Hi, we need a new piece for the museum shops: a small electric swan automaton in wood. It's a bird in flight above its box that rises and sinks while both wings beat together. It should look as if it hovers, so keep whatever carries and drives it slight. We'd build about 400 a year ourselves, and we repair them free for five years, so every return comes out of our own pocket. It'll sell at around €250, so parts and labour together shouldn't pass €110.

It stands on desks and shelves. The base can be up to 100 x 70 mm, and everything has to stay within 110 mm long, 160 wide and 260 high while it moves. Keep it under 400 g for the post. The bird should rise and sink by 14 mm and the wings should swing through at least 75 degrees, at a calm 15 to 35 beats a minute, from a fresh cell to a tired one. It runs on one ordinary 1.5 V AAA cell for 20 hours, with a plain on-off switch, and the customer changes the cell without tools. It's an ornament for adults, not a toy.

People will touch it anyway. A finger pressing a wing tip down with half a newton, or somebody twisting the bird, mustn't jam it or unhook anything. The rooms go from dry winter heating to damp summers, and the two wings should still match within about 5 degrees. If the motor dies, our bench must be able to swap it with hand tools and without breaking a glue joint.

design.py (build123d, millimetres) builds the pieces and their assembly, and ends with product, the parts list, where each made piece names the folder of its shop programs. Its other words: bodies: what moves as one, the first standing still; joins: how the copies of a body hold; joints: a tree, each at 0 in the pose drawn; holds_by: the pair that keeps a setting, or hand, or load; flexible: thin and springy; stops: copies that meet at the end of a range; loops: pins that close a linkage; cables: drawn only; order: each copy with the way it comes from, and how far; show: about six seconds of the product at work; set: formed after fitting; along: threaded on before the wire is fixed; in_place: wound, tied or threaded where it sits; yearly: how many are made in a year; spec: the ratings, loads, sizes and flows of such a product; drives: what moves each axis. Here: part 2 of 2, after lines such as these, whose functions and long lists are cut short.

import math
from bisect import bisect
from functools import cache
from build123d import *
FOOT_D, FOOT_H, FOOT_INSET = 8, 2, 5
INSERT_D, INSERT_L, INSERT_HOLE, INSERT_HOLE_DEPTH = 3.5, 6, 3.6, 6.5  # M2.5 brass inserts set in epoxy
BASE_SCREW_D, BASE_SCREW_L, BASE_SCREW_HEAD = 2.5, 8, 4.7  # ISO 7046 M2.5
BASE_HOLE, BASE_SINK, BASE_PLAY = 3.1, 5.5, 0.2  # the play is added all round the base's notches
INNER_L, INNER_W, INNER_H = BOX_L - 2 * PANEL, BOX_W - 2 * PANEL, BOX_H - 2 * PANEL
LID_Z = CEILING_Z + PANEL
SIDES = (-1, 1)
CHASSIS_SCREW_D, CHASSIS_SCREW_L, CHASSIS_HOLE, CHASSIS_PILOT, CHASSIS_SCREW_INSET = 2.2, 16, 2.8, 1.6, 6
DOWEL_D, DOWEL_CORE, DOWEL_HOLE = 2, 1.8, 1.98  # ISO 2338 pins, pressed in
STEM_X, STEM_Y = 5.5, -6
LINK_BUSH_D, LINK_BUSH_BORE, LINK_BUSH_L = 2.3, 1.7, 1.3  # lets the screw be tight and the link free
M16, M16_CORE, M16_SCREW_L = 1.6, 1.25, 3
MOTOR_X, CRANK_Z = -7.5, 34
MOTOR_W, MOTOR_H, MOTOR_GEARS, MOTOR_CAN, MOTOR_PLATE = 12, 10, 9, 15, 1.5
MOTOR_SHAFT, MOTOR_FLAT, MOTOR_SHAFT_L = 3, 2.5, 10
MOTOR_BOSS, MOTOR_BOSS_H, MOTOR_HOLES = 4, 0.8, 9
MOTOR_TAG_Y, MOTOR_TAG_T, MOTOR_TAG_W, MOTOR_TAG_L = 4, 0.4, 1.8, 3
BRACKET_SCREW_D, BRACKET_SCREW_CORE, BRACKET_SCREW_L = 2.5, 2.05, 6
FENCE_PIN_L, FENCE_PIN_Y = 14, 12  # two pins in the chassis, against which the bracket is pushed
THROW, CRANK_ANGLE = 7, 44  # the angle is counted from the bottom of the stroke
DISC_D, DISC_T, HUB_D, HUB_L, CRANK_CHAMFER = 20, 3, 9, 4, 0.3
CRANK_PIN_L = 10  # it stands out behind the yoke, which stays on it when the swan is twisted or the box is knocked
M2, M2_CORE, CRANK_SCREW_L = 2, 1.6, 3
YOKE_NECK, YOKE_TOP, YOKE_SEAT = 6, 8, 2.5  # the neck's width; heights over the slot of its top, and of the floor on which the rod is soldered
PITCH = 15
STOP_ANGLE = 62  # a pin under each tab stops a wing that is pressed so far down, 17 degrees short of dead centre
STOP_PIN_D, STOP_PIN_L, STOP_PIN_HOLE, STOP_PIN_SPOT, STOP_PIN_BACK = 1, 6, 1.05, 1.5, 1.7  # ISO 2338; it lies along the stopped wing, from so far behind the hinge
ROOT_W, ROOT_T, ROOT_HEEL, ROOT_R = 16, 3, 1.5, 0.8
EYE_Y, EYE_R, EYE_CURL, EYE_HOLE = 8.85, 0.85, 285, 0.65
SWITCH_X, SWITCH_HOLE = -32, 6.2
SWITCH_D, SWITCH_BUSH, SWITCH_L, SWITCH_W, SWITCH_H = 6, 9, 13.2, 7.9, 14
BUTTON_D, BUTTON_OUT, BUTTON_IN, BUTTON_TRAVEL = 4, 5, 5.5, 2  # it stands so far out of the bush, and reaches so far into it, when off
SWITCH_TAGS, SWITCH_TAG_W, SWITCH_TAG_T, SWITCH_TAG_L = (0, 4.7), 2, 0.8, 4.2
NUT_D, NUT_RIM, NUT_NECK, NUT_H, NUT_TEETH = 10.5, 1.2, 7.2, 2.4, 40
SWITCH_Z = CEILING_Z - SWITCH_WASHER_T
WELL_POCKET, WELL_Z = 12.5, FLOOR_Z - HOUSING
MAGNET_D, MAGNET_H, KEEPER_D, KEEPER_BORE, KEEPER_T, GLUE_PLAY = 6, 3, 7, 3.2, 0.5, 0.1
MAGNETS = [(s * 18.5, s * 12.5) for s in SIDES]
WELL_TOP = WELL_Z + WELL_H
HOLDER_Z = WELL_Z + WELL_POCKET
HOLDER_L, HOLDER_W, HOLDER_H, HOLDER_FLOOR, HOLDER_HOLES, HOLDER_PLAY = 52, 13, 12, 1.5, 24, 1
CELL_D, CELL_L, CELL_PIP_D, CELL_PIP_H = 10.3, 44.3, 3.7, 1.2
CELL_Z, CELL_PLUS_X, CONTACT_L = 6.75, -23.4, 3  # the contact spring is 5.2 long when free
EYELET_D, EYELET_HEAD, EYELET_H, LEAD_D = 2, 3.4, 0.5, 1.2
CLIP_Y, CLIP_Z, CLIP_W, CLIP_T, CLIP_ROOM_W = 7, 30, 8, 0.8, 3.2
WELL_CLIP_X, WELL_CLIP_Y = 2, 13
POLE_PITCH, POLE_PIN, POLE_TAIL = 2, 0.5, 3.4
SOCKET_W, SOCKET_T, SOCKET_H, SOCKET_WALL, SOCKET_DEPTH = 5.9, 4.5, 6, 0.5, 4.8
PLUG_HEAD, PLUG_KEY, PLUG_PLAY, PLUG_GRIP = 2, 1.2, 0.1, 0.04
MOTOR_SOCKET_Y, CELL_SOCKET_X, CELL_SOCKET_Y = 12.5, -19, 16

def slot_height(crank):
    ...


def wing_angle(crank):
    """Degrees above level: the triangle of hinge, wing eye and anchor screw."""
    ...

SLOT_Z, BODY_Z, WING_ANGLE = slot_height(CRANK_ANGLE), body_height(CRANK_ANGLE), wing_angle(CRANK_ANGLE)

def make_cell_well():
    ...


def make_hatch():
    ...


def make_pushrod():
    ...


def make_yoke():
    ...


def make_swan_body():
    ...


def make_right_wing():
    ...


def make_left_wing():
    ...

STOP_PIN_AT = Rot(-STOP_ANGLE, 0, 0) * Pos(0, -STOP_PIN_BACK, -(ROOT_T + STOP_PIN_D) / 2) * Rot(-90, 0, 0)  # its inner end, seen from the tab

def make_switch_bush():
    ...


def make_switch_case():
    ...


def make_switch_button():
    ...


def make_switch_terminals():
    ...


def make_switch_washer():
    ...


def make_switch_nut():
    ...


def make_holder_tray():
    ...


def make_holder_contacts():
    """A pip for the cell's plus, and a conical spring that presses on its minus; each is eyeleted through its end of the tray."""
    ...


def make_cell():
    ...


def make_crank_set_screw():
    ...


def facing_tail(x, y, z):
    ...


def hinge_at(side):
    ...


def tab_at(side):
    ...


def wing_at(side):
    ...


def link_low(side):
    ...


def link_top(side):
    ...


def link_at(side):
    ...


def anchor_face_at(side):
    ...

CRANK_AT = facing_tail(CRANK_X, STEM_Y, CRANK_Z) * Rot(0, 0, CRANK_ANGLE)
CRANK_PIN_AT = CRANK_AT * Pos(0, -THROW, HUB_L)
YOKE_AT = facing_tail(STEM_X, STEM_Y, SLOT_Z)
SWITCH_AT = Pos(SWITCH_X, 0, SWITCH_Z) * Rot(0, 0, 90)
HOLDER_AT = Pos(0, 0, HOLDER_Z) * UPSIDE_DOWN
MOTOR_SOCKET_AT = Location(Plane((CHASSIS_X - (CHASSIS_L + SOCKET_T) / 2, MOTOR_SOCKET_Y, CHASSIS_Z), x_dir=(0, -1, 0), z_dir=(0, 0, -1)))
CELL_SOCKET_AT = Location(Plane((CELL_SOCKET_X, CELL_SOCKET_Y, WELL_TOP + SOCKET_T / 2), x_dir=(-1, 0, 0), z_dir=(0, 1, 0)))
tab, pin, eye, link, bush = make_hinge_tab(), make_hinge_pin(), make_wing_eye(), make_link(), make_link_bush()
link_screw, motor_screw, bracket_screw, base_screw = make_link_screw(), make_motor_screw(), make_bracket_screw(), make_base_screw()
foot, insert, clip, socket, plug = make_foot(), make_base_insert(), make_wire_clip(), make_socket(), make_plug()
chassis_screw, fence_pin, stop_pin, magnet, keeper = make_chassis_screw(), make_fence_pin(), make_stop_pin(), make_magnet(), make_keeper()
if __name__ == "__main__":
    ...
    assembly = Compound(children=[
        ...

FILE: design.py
        CRANK_AT * Pos(0, MOTOR_FLAT - MOTOR_SHAFT / 2 + CRANK_SCREW_L, HUB_L / 2) * Rot(-90, 0, 0) * make_crank_set_screw(),  # Crank set screw-1
        YOKE_AT * make_yoke(),  # Yoke-1
        Pos(STEM_X, STEM_Y, SLOT_Z + YOKE_SEAT) * make_pushrod(),  # Pushrod-1
        Pos(STEM_X, STEM_Y, BODY_Z) * Rot(0, PITCH, 0) * make_swan_body(),  # Swan body-1
        *[tab_at(s) * tab for s in SIDES],  # Hinge tab
        *[tab_at(s) * STOP_PIN_AT * stop_pin for s in SIDES],  # Stop pin
        wing_at(-1) * make_left_wing(),  # Left wing-1
        wing_at(1) * make_right_wing(),  # Right wing-1
        *[wing_at(s) * Pos(ROOT_W / 2, 0, 0) * Rot(0, 90, 0) * pin for s in SIDES],  # Hinge pin
        *[wing_at(s) * Pos(0, s * EYE_Y, ROOT_T / 2) * Rot(0, 0, -90 * s) * eye for s in SIDES],  # Wing eye
        *[link_at(s) * link for s in SIDES],  # Link
        *[anchor_face_at(s) * bush for s in SIDES],  # Link bush
        *[anchor_face_at(s) * Pos(0, 0, LINK_BUSH_L) * link_screw for s in SIDES],  # Link screw
        SWITCH_AT * make_switch_bush(),  # Switch bush-1
        SWITCH_AT * make_switch_case(),  # Switch case-1
        SWITCH_AT * make_switch_button(),  # Switch button-1
        SWITCH_AT * make_switch_terminals(),  # Switch terminals-1
        SWITCH_AT * make_switch_washer(),  # Switch washer-1
        Pos(SWITCH_X, 0, LID_Z) * make_switch_nut(),  # Switch nut-1
        Pos(0, 0, WELL_Z) * make_cell_well(),  # Cell well-1
        Pos(0, 0, FOOT_H) * make_hatch(),  # Hatch-1
        *[Pos(x, y, WELL_Z) * magnet for x, y in MAGNETS],  # Magnet
        *[Pos(x, y, WELL_Z - KEEPER_T) * keeper for x, y in MAGNETS],  # Keeper
        HOLDER_AT * make_holder_tray(),  # Holder tray-1
        HOLDER_AT * make_holder_contacts(),  # Holder contacts-1
        HOLDER_AT * Pos(CELL_PLUS_X + CELL_L, 0, CELL_Z) * Rot(0, -90, 0) * make_cell(),  # Cell-1
        facing_tail(-INNER_L / 2, CLIP_Y, CLIP_Z) * clip,  # Wire clip-1
        Pos(WELL_CLIP_X, WELL_CLIP_Y, WELL_TOP) * Rot(0, 0, 90) * clip,  # Wire clip-2
        *[at * socket for at in (MOTOR_SOCKET_AT, CELL_SOCKET_AT)],  # Socket
        *[at * plug for at in (MOTOR_SOCKET_AT, CELL_SOCKET_AT)],  # Plug
    ])

X, Y, Z = (1, 0, 0), (0, 1, 0), (0, 0, 1)
FRONT, LEFT, BELOW = (-1, 0, 0), (0, -1, 0), (0, 0, -1)
MOTOR = "micro metal gear motor N20, 3 V, 60 rpm"
MOTOR_RATED = 0.02  # N m on one cell
SWITCH = "latching push-button M6, on-off, SPST, 3 A 125 V"
HOLDER = "cell holder 1 x AAA with solder eyelets, 1.5 V"
EYELET_X, EYELET_Z = HOLDER_L / 2 + EYELET_H + LEAD_D / 2, HOLDER_Z - CELL_Z
TAG_X = MOTOR_X - MOTOR_GEARS - MOTOR_CAN - 0.7 * MOTOR_TAG_L
SWITCH_TAG_Z = SWITCH_Z - SWITCH_H - SWITCH_TAG_L
CLIP_X, WELL_LEAD_Z = -INNER_L / 2 + CLIP_T + LEAD_D / 2, WELL_TOP + CLIP_T + LEAD_D / 2
RED, BLACK = 1, -1  # the poles of plugs and sockets


def walnut(folder):
    return {"folder": folder, "material": "walnut", "finish": "walnut"}


def brass(folder, grade="brass C360"):
    return {"folder": folder, "material": grade, "finish": "brass"}


def stainless(folder, grade="stainless steel 304"):
    return {"folder": folder, "material": grade, "finish": "stainless steel"}


def copies(name, first, last):
    return [f"{name}-{n}" for n in range(first, last + 1)]


def put(names, way, travel):
    return {"put": [names] if isinstance(names, str) else names, "from": way, "travel": travel}


def lead_through(colour, *points):
    return {"d": LEAD_D, "finish": f"{colour} plastic", "through": [["box", at, way] for at, way in points]}


def socket_tail(at, pole):
    return tuple((at * Pos(pole * POLE_PITCH / 2, 0, -SOCKET_H - POLE_TAIL)).position)


def plug_back(at, pole):
    return tuple((at * Pos(pole * POLE_PITCH / 2, 0, PLUG_HEAD)).position)


def service_loop(pole):
    """From the cell's plug to the clip on the end wall: it lets the base come 40 off, and lies in the corner furthest from crank and gears."""
    off = pole * 0.7
    return [(plug_back(CELL_SOCKET_AT, pole), Y), ((CELL_SOCKET_X - off, 24.5, 29), Z), ((CELL_SOCKET_X - off, 18, 38), LEFT), ((-23 - off, 10 + off, 31), (-0.4, -0.3, -1)),
            ((-31, CLIP_Y + 0.5 + off, 22.5), FRONT), ((CLIP_X, CLIP_Y + off, CLIP_Z - 2), Z), ((CLIP_X, CLIP_Y + off, CLIP_Z + 4), Z)]


def wing_normal(side):
    return tuple(Plane(wing_at(side)).z_dir)


WINGS = ((-1, "left", 1), (1, "right", 2))
WING_RANGE = (-STOP_ANGLE - WING_ANGLE, wing_angle(0) - WING_ANGLE)

product = {
    "name": "Flapping swan automaton",
    "yearly": 400,
    "pieces": {
        "Lid": walnut("lid"),
        "Side wall": walnut("side_wall"),
        "End wall": walnut("end_wall"),
        "Base": walnut("base"),
        "Corner block": walnut("corner_block"),
        "Motor block": walnut("motor_block"),
        "Cell well": walnut("cell_well"),
        "Hatch": walnut("hatch"),
        "Swan body": walnut("swan_body"),
        "Left wing": walnut("left_wing"),
        "Right wing": walnut("right_wing"),
        "Chassis": {"folder": "chassis", "material": "mild steel S235", "finish": "blackened steel"},
        "Tube block": brass("tube_block"),
        "Guide tube": brass("guide_tube", "brass C260"),
        "Anchor block": brass("anchor_block"),
        "Link bush": brass("link_bush"),
        "Hinge tab": brass("hinge_tab"),
        "Motor bracket": brass("motor_bracket", "brass C260"),
        "Crank": brass("crank"),
        "Yoke": brass("yoke"),
        "Pushrod": stainless("pushrod", "stainless spring steel 301"),
        "Hinge pin": stainless("hinge_pin"),
        "Wing eye": {"folder": "wing_eye", "material": "nickel silver", "finish": "nickel", "set": True},  # soft enough to be curled against the wood
        "Link": stainless("link"),
        "Gearmotor": {"bought": MOTOR, "material": "steel", "finish": "zinc steel", "grams": 8.5,
                      "threads": [{"male": False, "d": M16, "pitch": 0.35, "from": [s * MOTOR_HOLES / 2, 0, 0], "to": [s * MOTOR_HOLES / 2, 0, -MOTOR_PLATE]} for s in SIDES]},
        "Gearmotor shaft": {"bought": MOTOR, "material": "steel", "finish": "steel", "grams": 1.5},
        "Capacitor": {"bought": "ceramic disc capacitor 100 nF 50 V, tinned leads", "material": "ceramic, tinned copper leads", "finish": "#c8782a plastic", "grams": 0.2},
        "Switch bush": {"bought": SWITCH, "material": "brass", "finish": "nickel plated", "grams": 1.7,
                        "threads": [{"male": True, "d": SWITCH_D, "pitch": 0.75, "from": [0, 0, 0.5], "to": [0, 0, SWITCH_BUSH]}]},
        "Switch case": {"bought": SWITCH, "material": "thermoset plastic", "finish": "black plastic", "grams": 1.9},
        "Switch button": {"bought": SWITCH, "material": "brass", "finish": "nickel plated", "grams": 1.1},
        "Switch terminals": {"bought": SWITCH, "material": "brass", "finish": "tinned", "grams": 0.12},
        "Switch washer": {"bought": "lock washer for M6 switch bush, 9.5 x 1", "material": "steel", "finish": "zinc steel", "grams": 0.3},
        "Switch nut": {"bought": "knurled dress nut M6x0.75 for switch bush", "material": "brass", "finish": "nickel plated", "grams": 0.8,
                       "threads": [{"male": False, "d": SWITCH_D, "pitch": 0.75, "from": [0, 0, 0], "to": [0, 0, NUT_H]}]},
        "Holder tray": {"bought": HOLDER, "material": "ABS", "finish": "black plastic", "grams": 2.3},
        "Holder contacts": {"bought": HOLDER, "material": "spring steel, nickel plated", "finish": "nickel", "grams": 0.4, "flexible": True},
        "Cell": {"bought": "CELL AAA", "grams": 11},
        "Wire clip": {"bought": "self-adhesive wire clip 8 x 8", "material": "PA6", "finish": "white plastic", "grams": 0.1},
        "Foot": {"bought": f"FOOT {FOOT_D}x{FOOT_H}"},
        "Nail": {"bought": "brass nail 1 x 10, round head 2", "material": "brass", "finish": "brass", "grams": 0.071},
        "Base insert": {"bought": f"knurled brass bond-in insert M{BASE_SCREW_D} x {INSERT_L}, {INSERT_D} across", "material": "brass", "finish": "brass", "grams": 0.27,
                        "threads": [{"male": False, "d": BASE_SCREW_D, "pitch": 0.45, "from": [0, 0, 0], "to": [0, 0, -INSERT_L]}]},
        "Base screw": {"bought": f"countersunk screw ISO 7046 M{BASE_SCREW_D} x {BASE_SCREW_L}, cross recess", "material": "steel", "finish": "zinc steel", "grams": 0.35,
                       "threads": [{"male": True, "d": BASE_SCREW_D, "pitch": 0.45, "from": [0, 0, (BASE_SCREW_D - BASE_SINK) / 2], "to": [0, 0, -BASE_SCREW_L]}]},
        "Chassis screw": {"bought": f"TAPPING {CHASSIS_SCREW_D}x{CHASSIS_SCREW_L}"},
        "Bracket screw": {"bought": f"ISO7045 M{BRACKET_SCREW_D}x{BRACKET_SCREW_L}"},  # with thread lock
        "Motor screw": {"bought": f"ISO7045 M1.6x{M16_SCREW_L}"},  # with thread lock; it enters 1, and the gearbox takes 1.5 at most
        "Link screw": {"bought": f"ISO7045 M1.6x{M16_SCREW_L}", "finish": "brass"},  # with thread lock, kept out of the eye
        "Crank set screw": {"bought": f"ISO4026 M2x{CRANK_SCREW_L}"},  # with thread lock, on the shaft's flat
        "Crank pin": {"bought": f"ISO2338 {DOWEL_D}x{CRANK_PIN_L}"},
        "Fence pin": {"bought": f"ISO2338 {DOWEL_D}x{FENCE_PIN_L}"},
        "Stop pin": {"bought": f"ISO2338 {STOP_PIN_D}x{STOP_PIN_L}"},
        "Magnet": {"bought": f"MAGNET {MAGNET_D}x{MAGNET_H}"},
        "Keeper": {"bought": "ISO7089 M3"},
        "Socket": {"bought": "connector socket JST B2B-PH-K-S, 2 poles, 2 A", "material": "PA66, tinned brass pins", "finish": "white plastic", "grams": 0.12},
        "Plug": {"bought": "connector plug JST PHR-2 with crimp contacts, 2 poles, 2 A", "material": "PA66, tinned bronze contacts", "finish": "white plastic", "grams": 0.15},
    },
    "bodies": {
        "box": ["Lid-1"],
        "crank": ["Gearmotor shaft-1", "Crank-1", "Crank pin-1", "Crank set screw-1"],
        "swan": ["Yoke-1", "Pushrod-1", "Swan body-1", "Hinge tab-1", "Hinge tab-2", "Stop pin-1", "Stop pin-2"],
        **{f"{hand} wing": [f"{hand.title()} wing-1", f"Hinge pin-{n}", f"Wing eye-{n}"] for _, hand, n in WINGS},
        **{f"{hand} link": [f"Link-{n}"] for _, hand, n in WINGS},
        "switch button": ["Switch button-1"],
    },
    "joins": [
        *[[side, end, "glue"] for side in copies("Side wall", 1, 2) for end in copies("End wall", 1, 2)],
        *[["Lid-1", wall, "glue"] for wall in copies("Side wall", 1, 2) + copies("End wall", 1, 2)],
        *[[f"Corner block-{n + 1}", wall, "glue"] for n in range(4) for wall in (f"End wall-{n // 2 + 1}", f"Side wall-{n % 2 + 1}")],
        *[[f"Base insert-{n}", f"Corner block-{n}", "glue"] for n in range(1, 5)],
        ["Motor block-1", "Lid-1", "glue"],
        ["Tube block-1", "Chassis-1", "press"],
        *[[pin, "Chassis-1", "press"] for pin in copies("Fence pin", 1, 2)],
        ["Guide tube-1", "Tube block-1", "glue"],
        ["Anchor block-1", "Guide tube-1", "solder"],
        ["Capacitor-1", "Gearmotor-1", "solder"],
        ["Crank pin-1", "Crank-1", "press"],
        ["Pushrod-1", "Yoke-1", "solder"],  # tin-silver, with a flux for stainless steel that is washed off
        ["Pushrod-1", "Swan body-1", "glue"],
        *[[tab, "Swan body-1", "glue"] for tab in copies("Hinge tab", 1, 2)],
        *[[f"Stop pin-{n}", f"Hinge tab-{n}", "glue"] for n in (1, 2)],
        *[[f"Hinge pin-{n}", f"{hand.title()} wing-1", "glue"] for _, hand, n in WINGS],
        *[[f"Wing eye-{n}", f"{hand.title()} wing-1", "glue"] for _, hand, n in WINGS],
        ["Cell well-1", "Base-1", "glue"],
        ["Holder tray-1", "Cell well-1", "glue"],
        *[[magnet, "Cell well-1", "glue"] for magnet in copies("Magnet", 1, 2)],
        *[[keeper, "Hatch-1", "glue"] for keeper in copies("Keeper", 1, 2)],
        *[[f"Keeper-{n}", f"Magnet-{n}", "magnet"] for n in (1, 2)],
        ["Socket-1", "Chassis-1", "glue"],
        ["Socket-2", "Cell well-1", "glue"],
        *[[f"Plug-{n}", f"Socket-{n}", "press"] for n in (1, 2)],
        ["Wire clip-1", "End wall-1", "glue"],  # clips and feet are self-adhesive
        ["Wire clip-2", "Cell well-1", "glue"],
        *[[foot, "Base-1", "glue"] for foot in copies("Foot", 1, 4)],
    ],
    "joints": [
        {"name": "crank", "type": "hinge", "on": "box", "moves": "crank", "at": [MOTOR_X, STEM_Y, CRANK_Z], "axis": X},
        {"name": "lift", "type": "slide", "on": "box", "moves": "swan", "at": [STEM_X, STEM_Y, LID_Z], "axis": Z, "range": [slot_height(0) - SLOT_Z, slot_height(180) - SLOT_Z]},
        *[{"name": f"{hand} wing", "type": "hinge", "on": "swan", "moves": f"{hand} wing", "at": hinge_at(s).position, "axis": [s, 0, 0], "range": WING_RANGE} for s, hand, _ in WINGS],
        *[{"name": f"{hand} link", "type": "hinge", "on": "box", "moves": f"{hand} link", "at": link_low(s), "axis": [s, 0, 0]} for s, hand, _ in WINGS],
        {"name": "switch", "type": "slide", "on": "box", "moves": "switch button", "at": [SWITCH_X, 0, SWITCH_Z + SWITCH_BUSH], "axis": BELOW,
         "range": [0, BUTTON_TRAVEL], "holds_by": ["Switch button-1", "Switch bush-1"]},
    ],
    "stops": [{"joint": f"{hand} wing", "at": WING_RANGE[0], "between": [f"{hand.title()} wing-1", f"Stop pin-{n}"]} for _, hand, n in WINGS],
    "loops": [
        {"between": ["swan", "crank"], "type": "slot", "at": [STEM_X, CRANK_PIN_AT.position.Y, SLOT_Z], "axis": X, "along": Y},
        *[{"between": [f"{hand} link", f"{hand} wing"], "at": link_top(s), "axis": X} for s, hand, _ in WINGS],
    ],
    # The motor is a 3 V winding of 5 ohms (60 rpm; stalled 0.17 N m and 0.6 A), run at half its voltage. Less its friction (30 mA, estimated) and the
    # cell's 0.3 ohms, it stalls at 0.075 N m and beats 27 times a minute, or 19 on a spent cell of 1.1 V. The speed is without load.
    "drives": [{"joint": "crank", "by": ["Gearmotor-1", "Gearmotor shaft-1"], "rated": MOTOR_RATED, "peak": 0.075, "speed": 170}],
    # One rail: 1.5 V from the AAA cell, 40 mA running and 0.3 A stalled; the 28 AWG leads bear 1 A, the plugs 2 A and the switch 3 A.
    # Three parts are wired on the bench, and only plugged together in the box: the holder to Socket-2; the motor, with 100 nF across its tags, to Plug-1;
    # and the harness, whose plus goes from Plug-2 through the switch, which is the only stop, to Socket-1, and whose minus returns straight.
    "cables": [
        lead_through("red", ((-EYELET_X, 0, EYELET_Z), Z), ((-EYELET_X, 0, WELL_TOP - 1), Z), ((-23.5, 1.5, WELL_TOP + 3), (1, 0.6, 0)), (socket_tail(CELL_SOCKET_AT, RED), Y)),
        lead_through("black", ((EYELET_X, 0, EYELET_Z), Z), ((EYELET_X, 0, WELL_TOP - 1), Z), ((24, 3, WELL_TOP + 3), (-1, 1, 0)), ((WELL_CLIP_X + 8, WELL_CLIP_Y, WELL_LEAD_Z), FRONT),
                     ((WELL_CLIP_X - 3, WELL_CLIP_Y, WELL_LEAD_Z), FRONT), ((-8, 7.5, WELL_LEAD_Z), (-0.6, -1, 0)), ((-13.8, 2.5, WELL_LEAD_Z), FRONT), (socket_tail(CELL_SOCKET_AT, BLACK), Y)),
        lead_through("red", *service_loop(RED), ((-34, 7.5, 39), (1, -0.3, 1)), ((SWITCH_X, SWITCH_TAGS[1], SWITCH_TAG_Z), Z)),
        lead_through("red", ((SWITCH_X + SWITCH_TAG_W / 2, SWITCH_TAGS[0], SWITCH_TAG_Z + 1.5), X), ((-25, 3, 54), (0, 1, 1)), (socket_tail(MOTOR_SOCKET_AT, RED), (1, 1, 0))),
        lead_through("black", *service_loop(BLACK), ((-35, 10, 51), (0.3, 0.3, 1)), (socket_tail(MOTOR_SOCKET_AT, BLACK), X)),
        lead_through("red", (plug_back(MOTOR_SOCKET_AT, RED), BELOW), ((-27, 6.5, 38.5), (-1, -0.8, -0.7)), ((TAG_X, STEM_Y + MOTOR_TAG_Y + MOTOR_TAG_T / 2, CRANK_Z), LEFT)),
        lead_through("black", (plug_back(MOTOR_SOCKET_AT, BLACK), BELOW), ((-28, 6, 34), (-0.7, -1, -0.9)), ((TAG_X, STEM_Y + 0.5, CRANK_Z - 6), LEFT), ((TAG_X, STEM_Y - MOTOR_TAG_Y, CRANK_Z - MOTOR_TAG_W / 2), Z)),
    ],
    # The movement is built on the lid, in the open, before the lid goes on the box. Tube, rod and tabs go home on the floors of their seats, so no height is set.
    "order": [
        {"put": ["End wall-1"]},
        put(copies("Side wall", 1, 2), X, 10),
        put("End wall-2", X, 10),
        put(copies("Nail", 13, 16), FRONT, 12),
        put(copies("Nail", 17, 20), X, 12),
        put(copies("Corner block", 1, 4), BELOW, 70),
        put(copies("Base insert", 1, 4), BELOW, 12),
        put("Wire clip-1", BELOW, 35),
        {"group": "movement", "steps": [
            {"put": ["Lid-1"]},
            put("Motor block-1", BELOW, 5),
            {"group": "chassis", "steps": [{"put": ["Chassis-1"]}, put("Tube block-1", Z, 8), put(copies("Fence pin", 1, 2), Z, 14)]},
            put("@chassis", BELOW, 15),
            put(copies("Chassis screw", 1, 4), BELOW, 20),
            # The anchor block is soldered in a jig, against one stop and the tube's foot against another, ANCHOR_Z - TUBE_Z from its middle.
            {"group": "stem", "steps": [{"put": ["Guide tube-1"]}, put("Anchor block-1", Z, 50)]},
            put("@stem", Z, 16),  # a fork that stands against the lid's end holds the anchor block square while the glue sets
            {"group": "switch", "steps": [
                {"put": ["Switch bush-1", "Switch case-1", "Switch button-1", "Switch terminals-1"]},
                put("Switch washer-1", Z, 16),
            ]},
            put("@switch", BELOW, 40),
            put("Switch nut-1", Z, 12),
            put("Socket-1", FRONT, 5),
            {"group": "rod", "steps": [{"put": ["Yoke-1"]}, put("Pushrod-1", Z, 8)]},
            put("@rod", BELOW, 150),
            {"group": "drive", "steps": [
                {"put": ["Motor bracket-1"]},
                put(["Gearmotor-1", "Gearmotor shaft-1"], FRONT, 15),
                put(copies("Motor screw", 1, 2), X, 12),
                put("Capacitor-1", Z, 10),
                {"group": "crank", "steps": [{"put": ["Crank-1"]}, put("Crank pin-1", X, 5)]},
                put("@crank", X, 10),  # up to a 2 mm gauge on the bracket
                put("Crank set screw-1", tuple(Plane(CRANK_AT).y_dir), 6),
            ]},
            # In the finished box the drive comes out downward: it is lowered with the yoke and drawn back to the end wall, and the yoke is sprung off the pin's end.
            {"put": ["@drive"], "path": [[DISC_T - CRANK_PIN_L, 0, 0], [0, 0, -45]]},  # the crank pin slides through the greased slot
            put(copies("Bracket screw", 1, 2), BELOW, 30),
            put("Plug-1", BELOW, 8),
        ]},
        put("@movement", Z, 50),
        put(copies("Nail", 1, 12), Z, 12),  # pushed into their pilots
        {"group": "bird", "steps": [
            {"put": ["Swan body-1"]},
            *[put(f"Hinge tab-{n}", (0, s, 0), 6) for s, _, n in WINGS],
            *[put(f"Stop pin-{n}", tuple(Plane(tab_at(s) * STOP_PIN_AT).z_dir), 4) for s, _, n in WINGS],
            # Each eye is curled round a 1.1 pin that lies on the wing, so that both hang alike.
            *[{"group": f"{hand} blade", "steps": [{"put": [f"{hand.title()} wing-1"]}, put(f"Wing eye-{n}", wing_normal(s), 10)]} for s, hand, n in WINGS],
            *[put(f"@{hand} blade", (0, s, 0), 8) for s, hand, _ in WINGS],
            put(copies("Hinge pin", 1, 2), X, 20),  # the epoxy goes on the last 4 under the head, and so stays out of the tab
        ]},
        put("@bird", Z, 12),  # the same fork holds it square
        {"put": copies("Link", 1, 2), "in_place": "opened"},  # the upper eye is twisted open sideways, which keeps its length; a wing that stands high is trimmed by bowing its link
        put(copies("Link bush", 1, 2), FRONT, 4),
        put(copies("Link screw", 1, 2), FRONT, 6),
        {"group": "base", "steps": [
            {"put": ["Cell well-1"]},
            put(copies("Magnet", 1, 2), BELOW, 5),
            put(["Holder tray-1", "Holder contacts-1"], BELOW, 15),
            put("Base-1", BELOW, 5),
            put(copies("Foot", 1, 4), BELOW, 5),
            put(["Wire clip-2", "Socket-2"], Z, 5),
            put("Plug-2", Y, 8),
        ]},
        put("@base", BELOW, 25),
        put(copies("Base screw", 1, 4), BELOW, 20),
        put("Cell-1", BELOW, 20),
        {"group": "hatch", "steps": [{"put": ["Hatch-1"]}, put(copies("Keeper", 1, 2), Z, 3)]},
        put("@hatch", BELOW, 6),
    ],
    "show": [{"move": {"switch": BUTTON_TRAVEL}, "seconds": 0.3}, {"move": {"crank": 1080}, "seconds": 6, "steady": True}, {"move": {"switch": 0}, "seconds": 0.3}],
    "spec": {
        "grams": 350,
        "work": [{"drive": "crank", "by": "motor", "out": "lift", "travel": 2 * THROW, "newtons": 0.5, "rated": 1000 * MOTOR_RATED}],
        "volts": 1.5,
        "watts": 0.06,
        "run_hours": 20,
    },
}
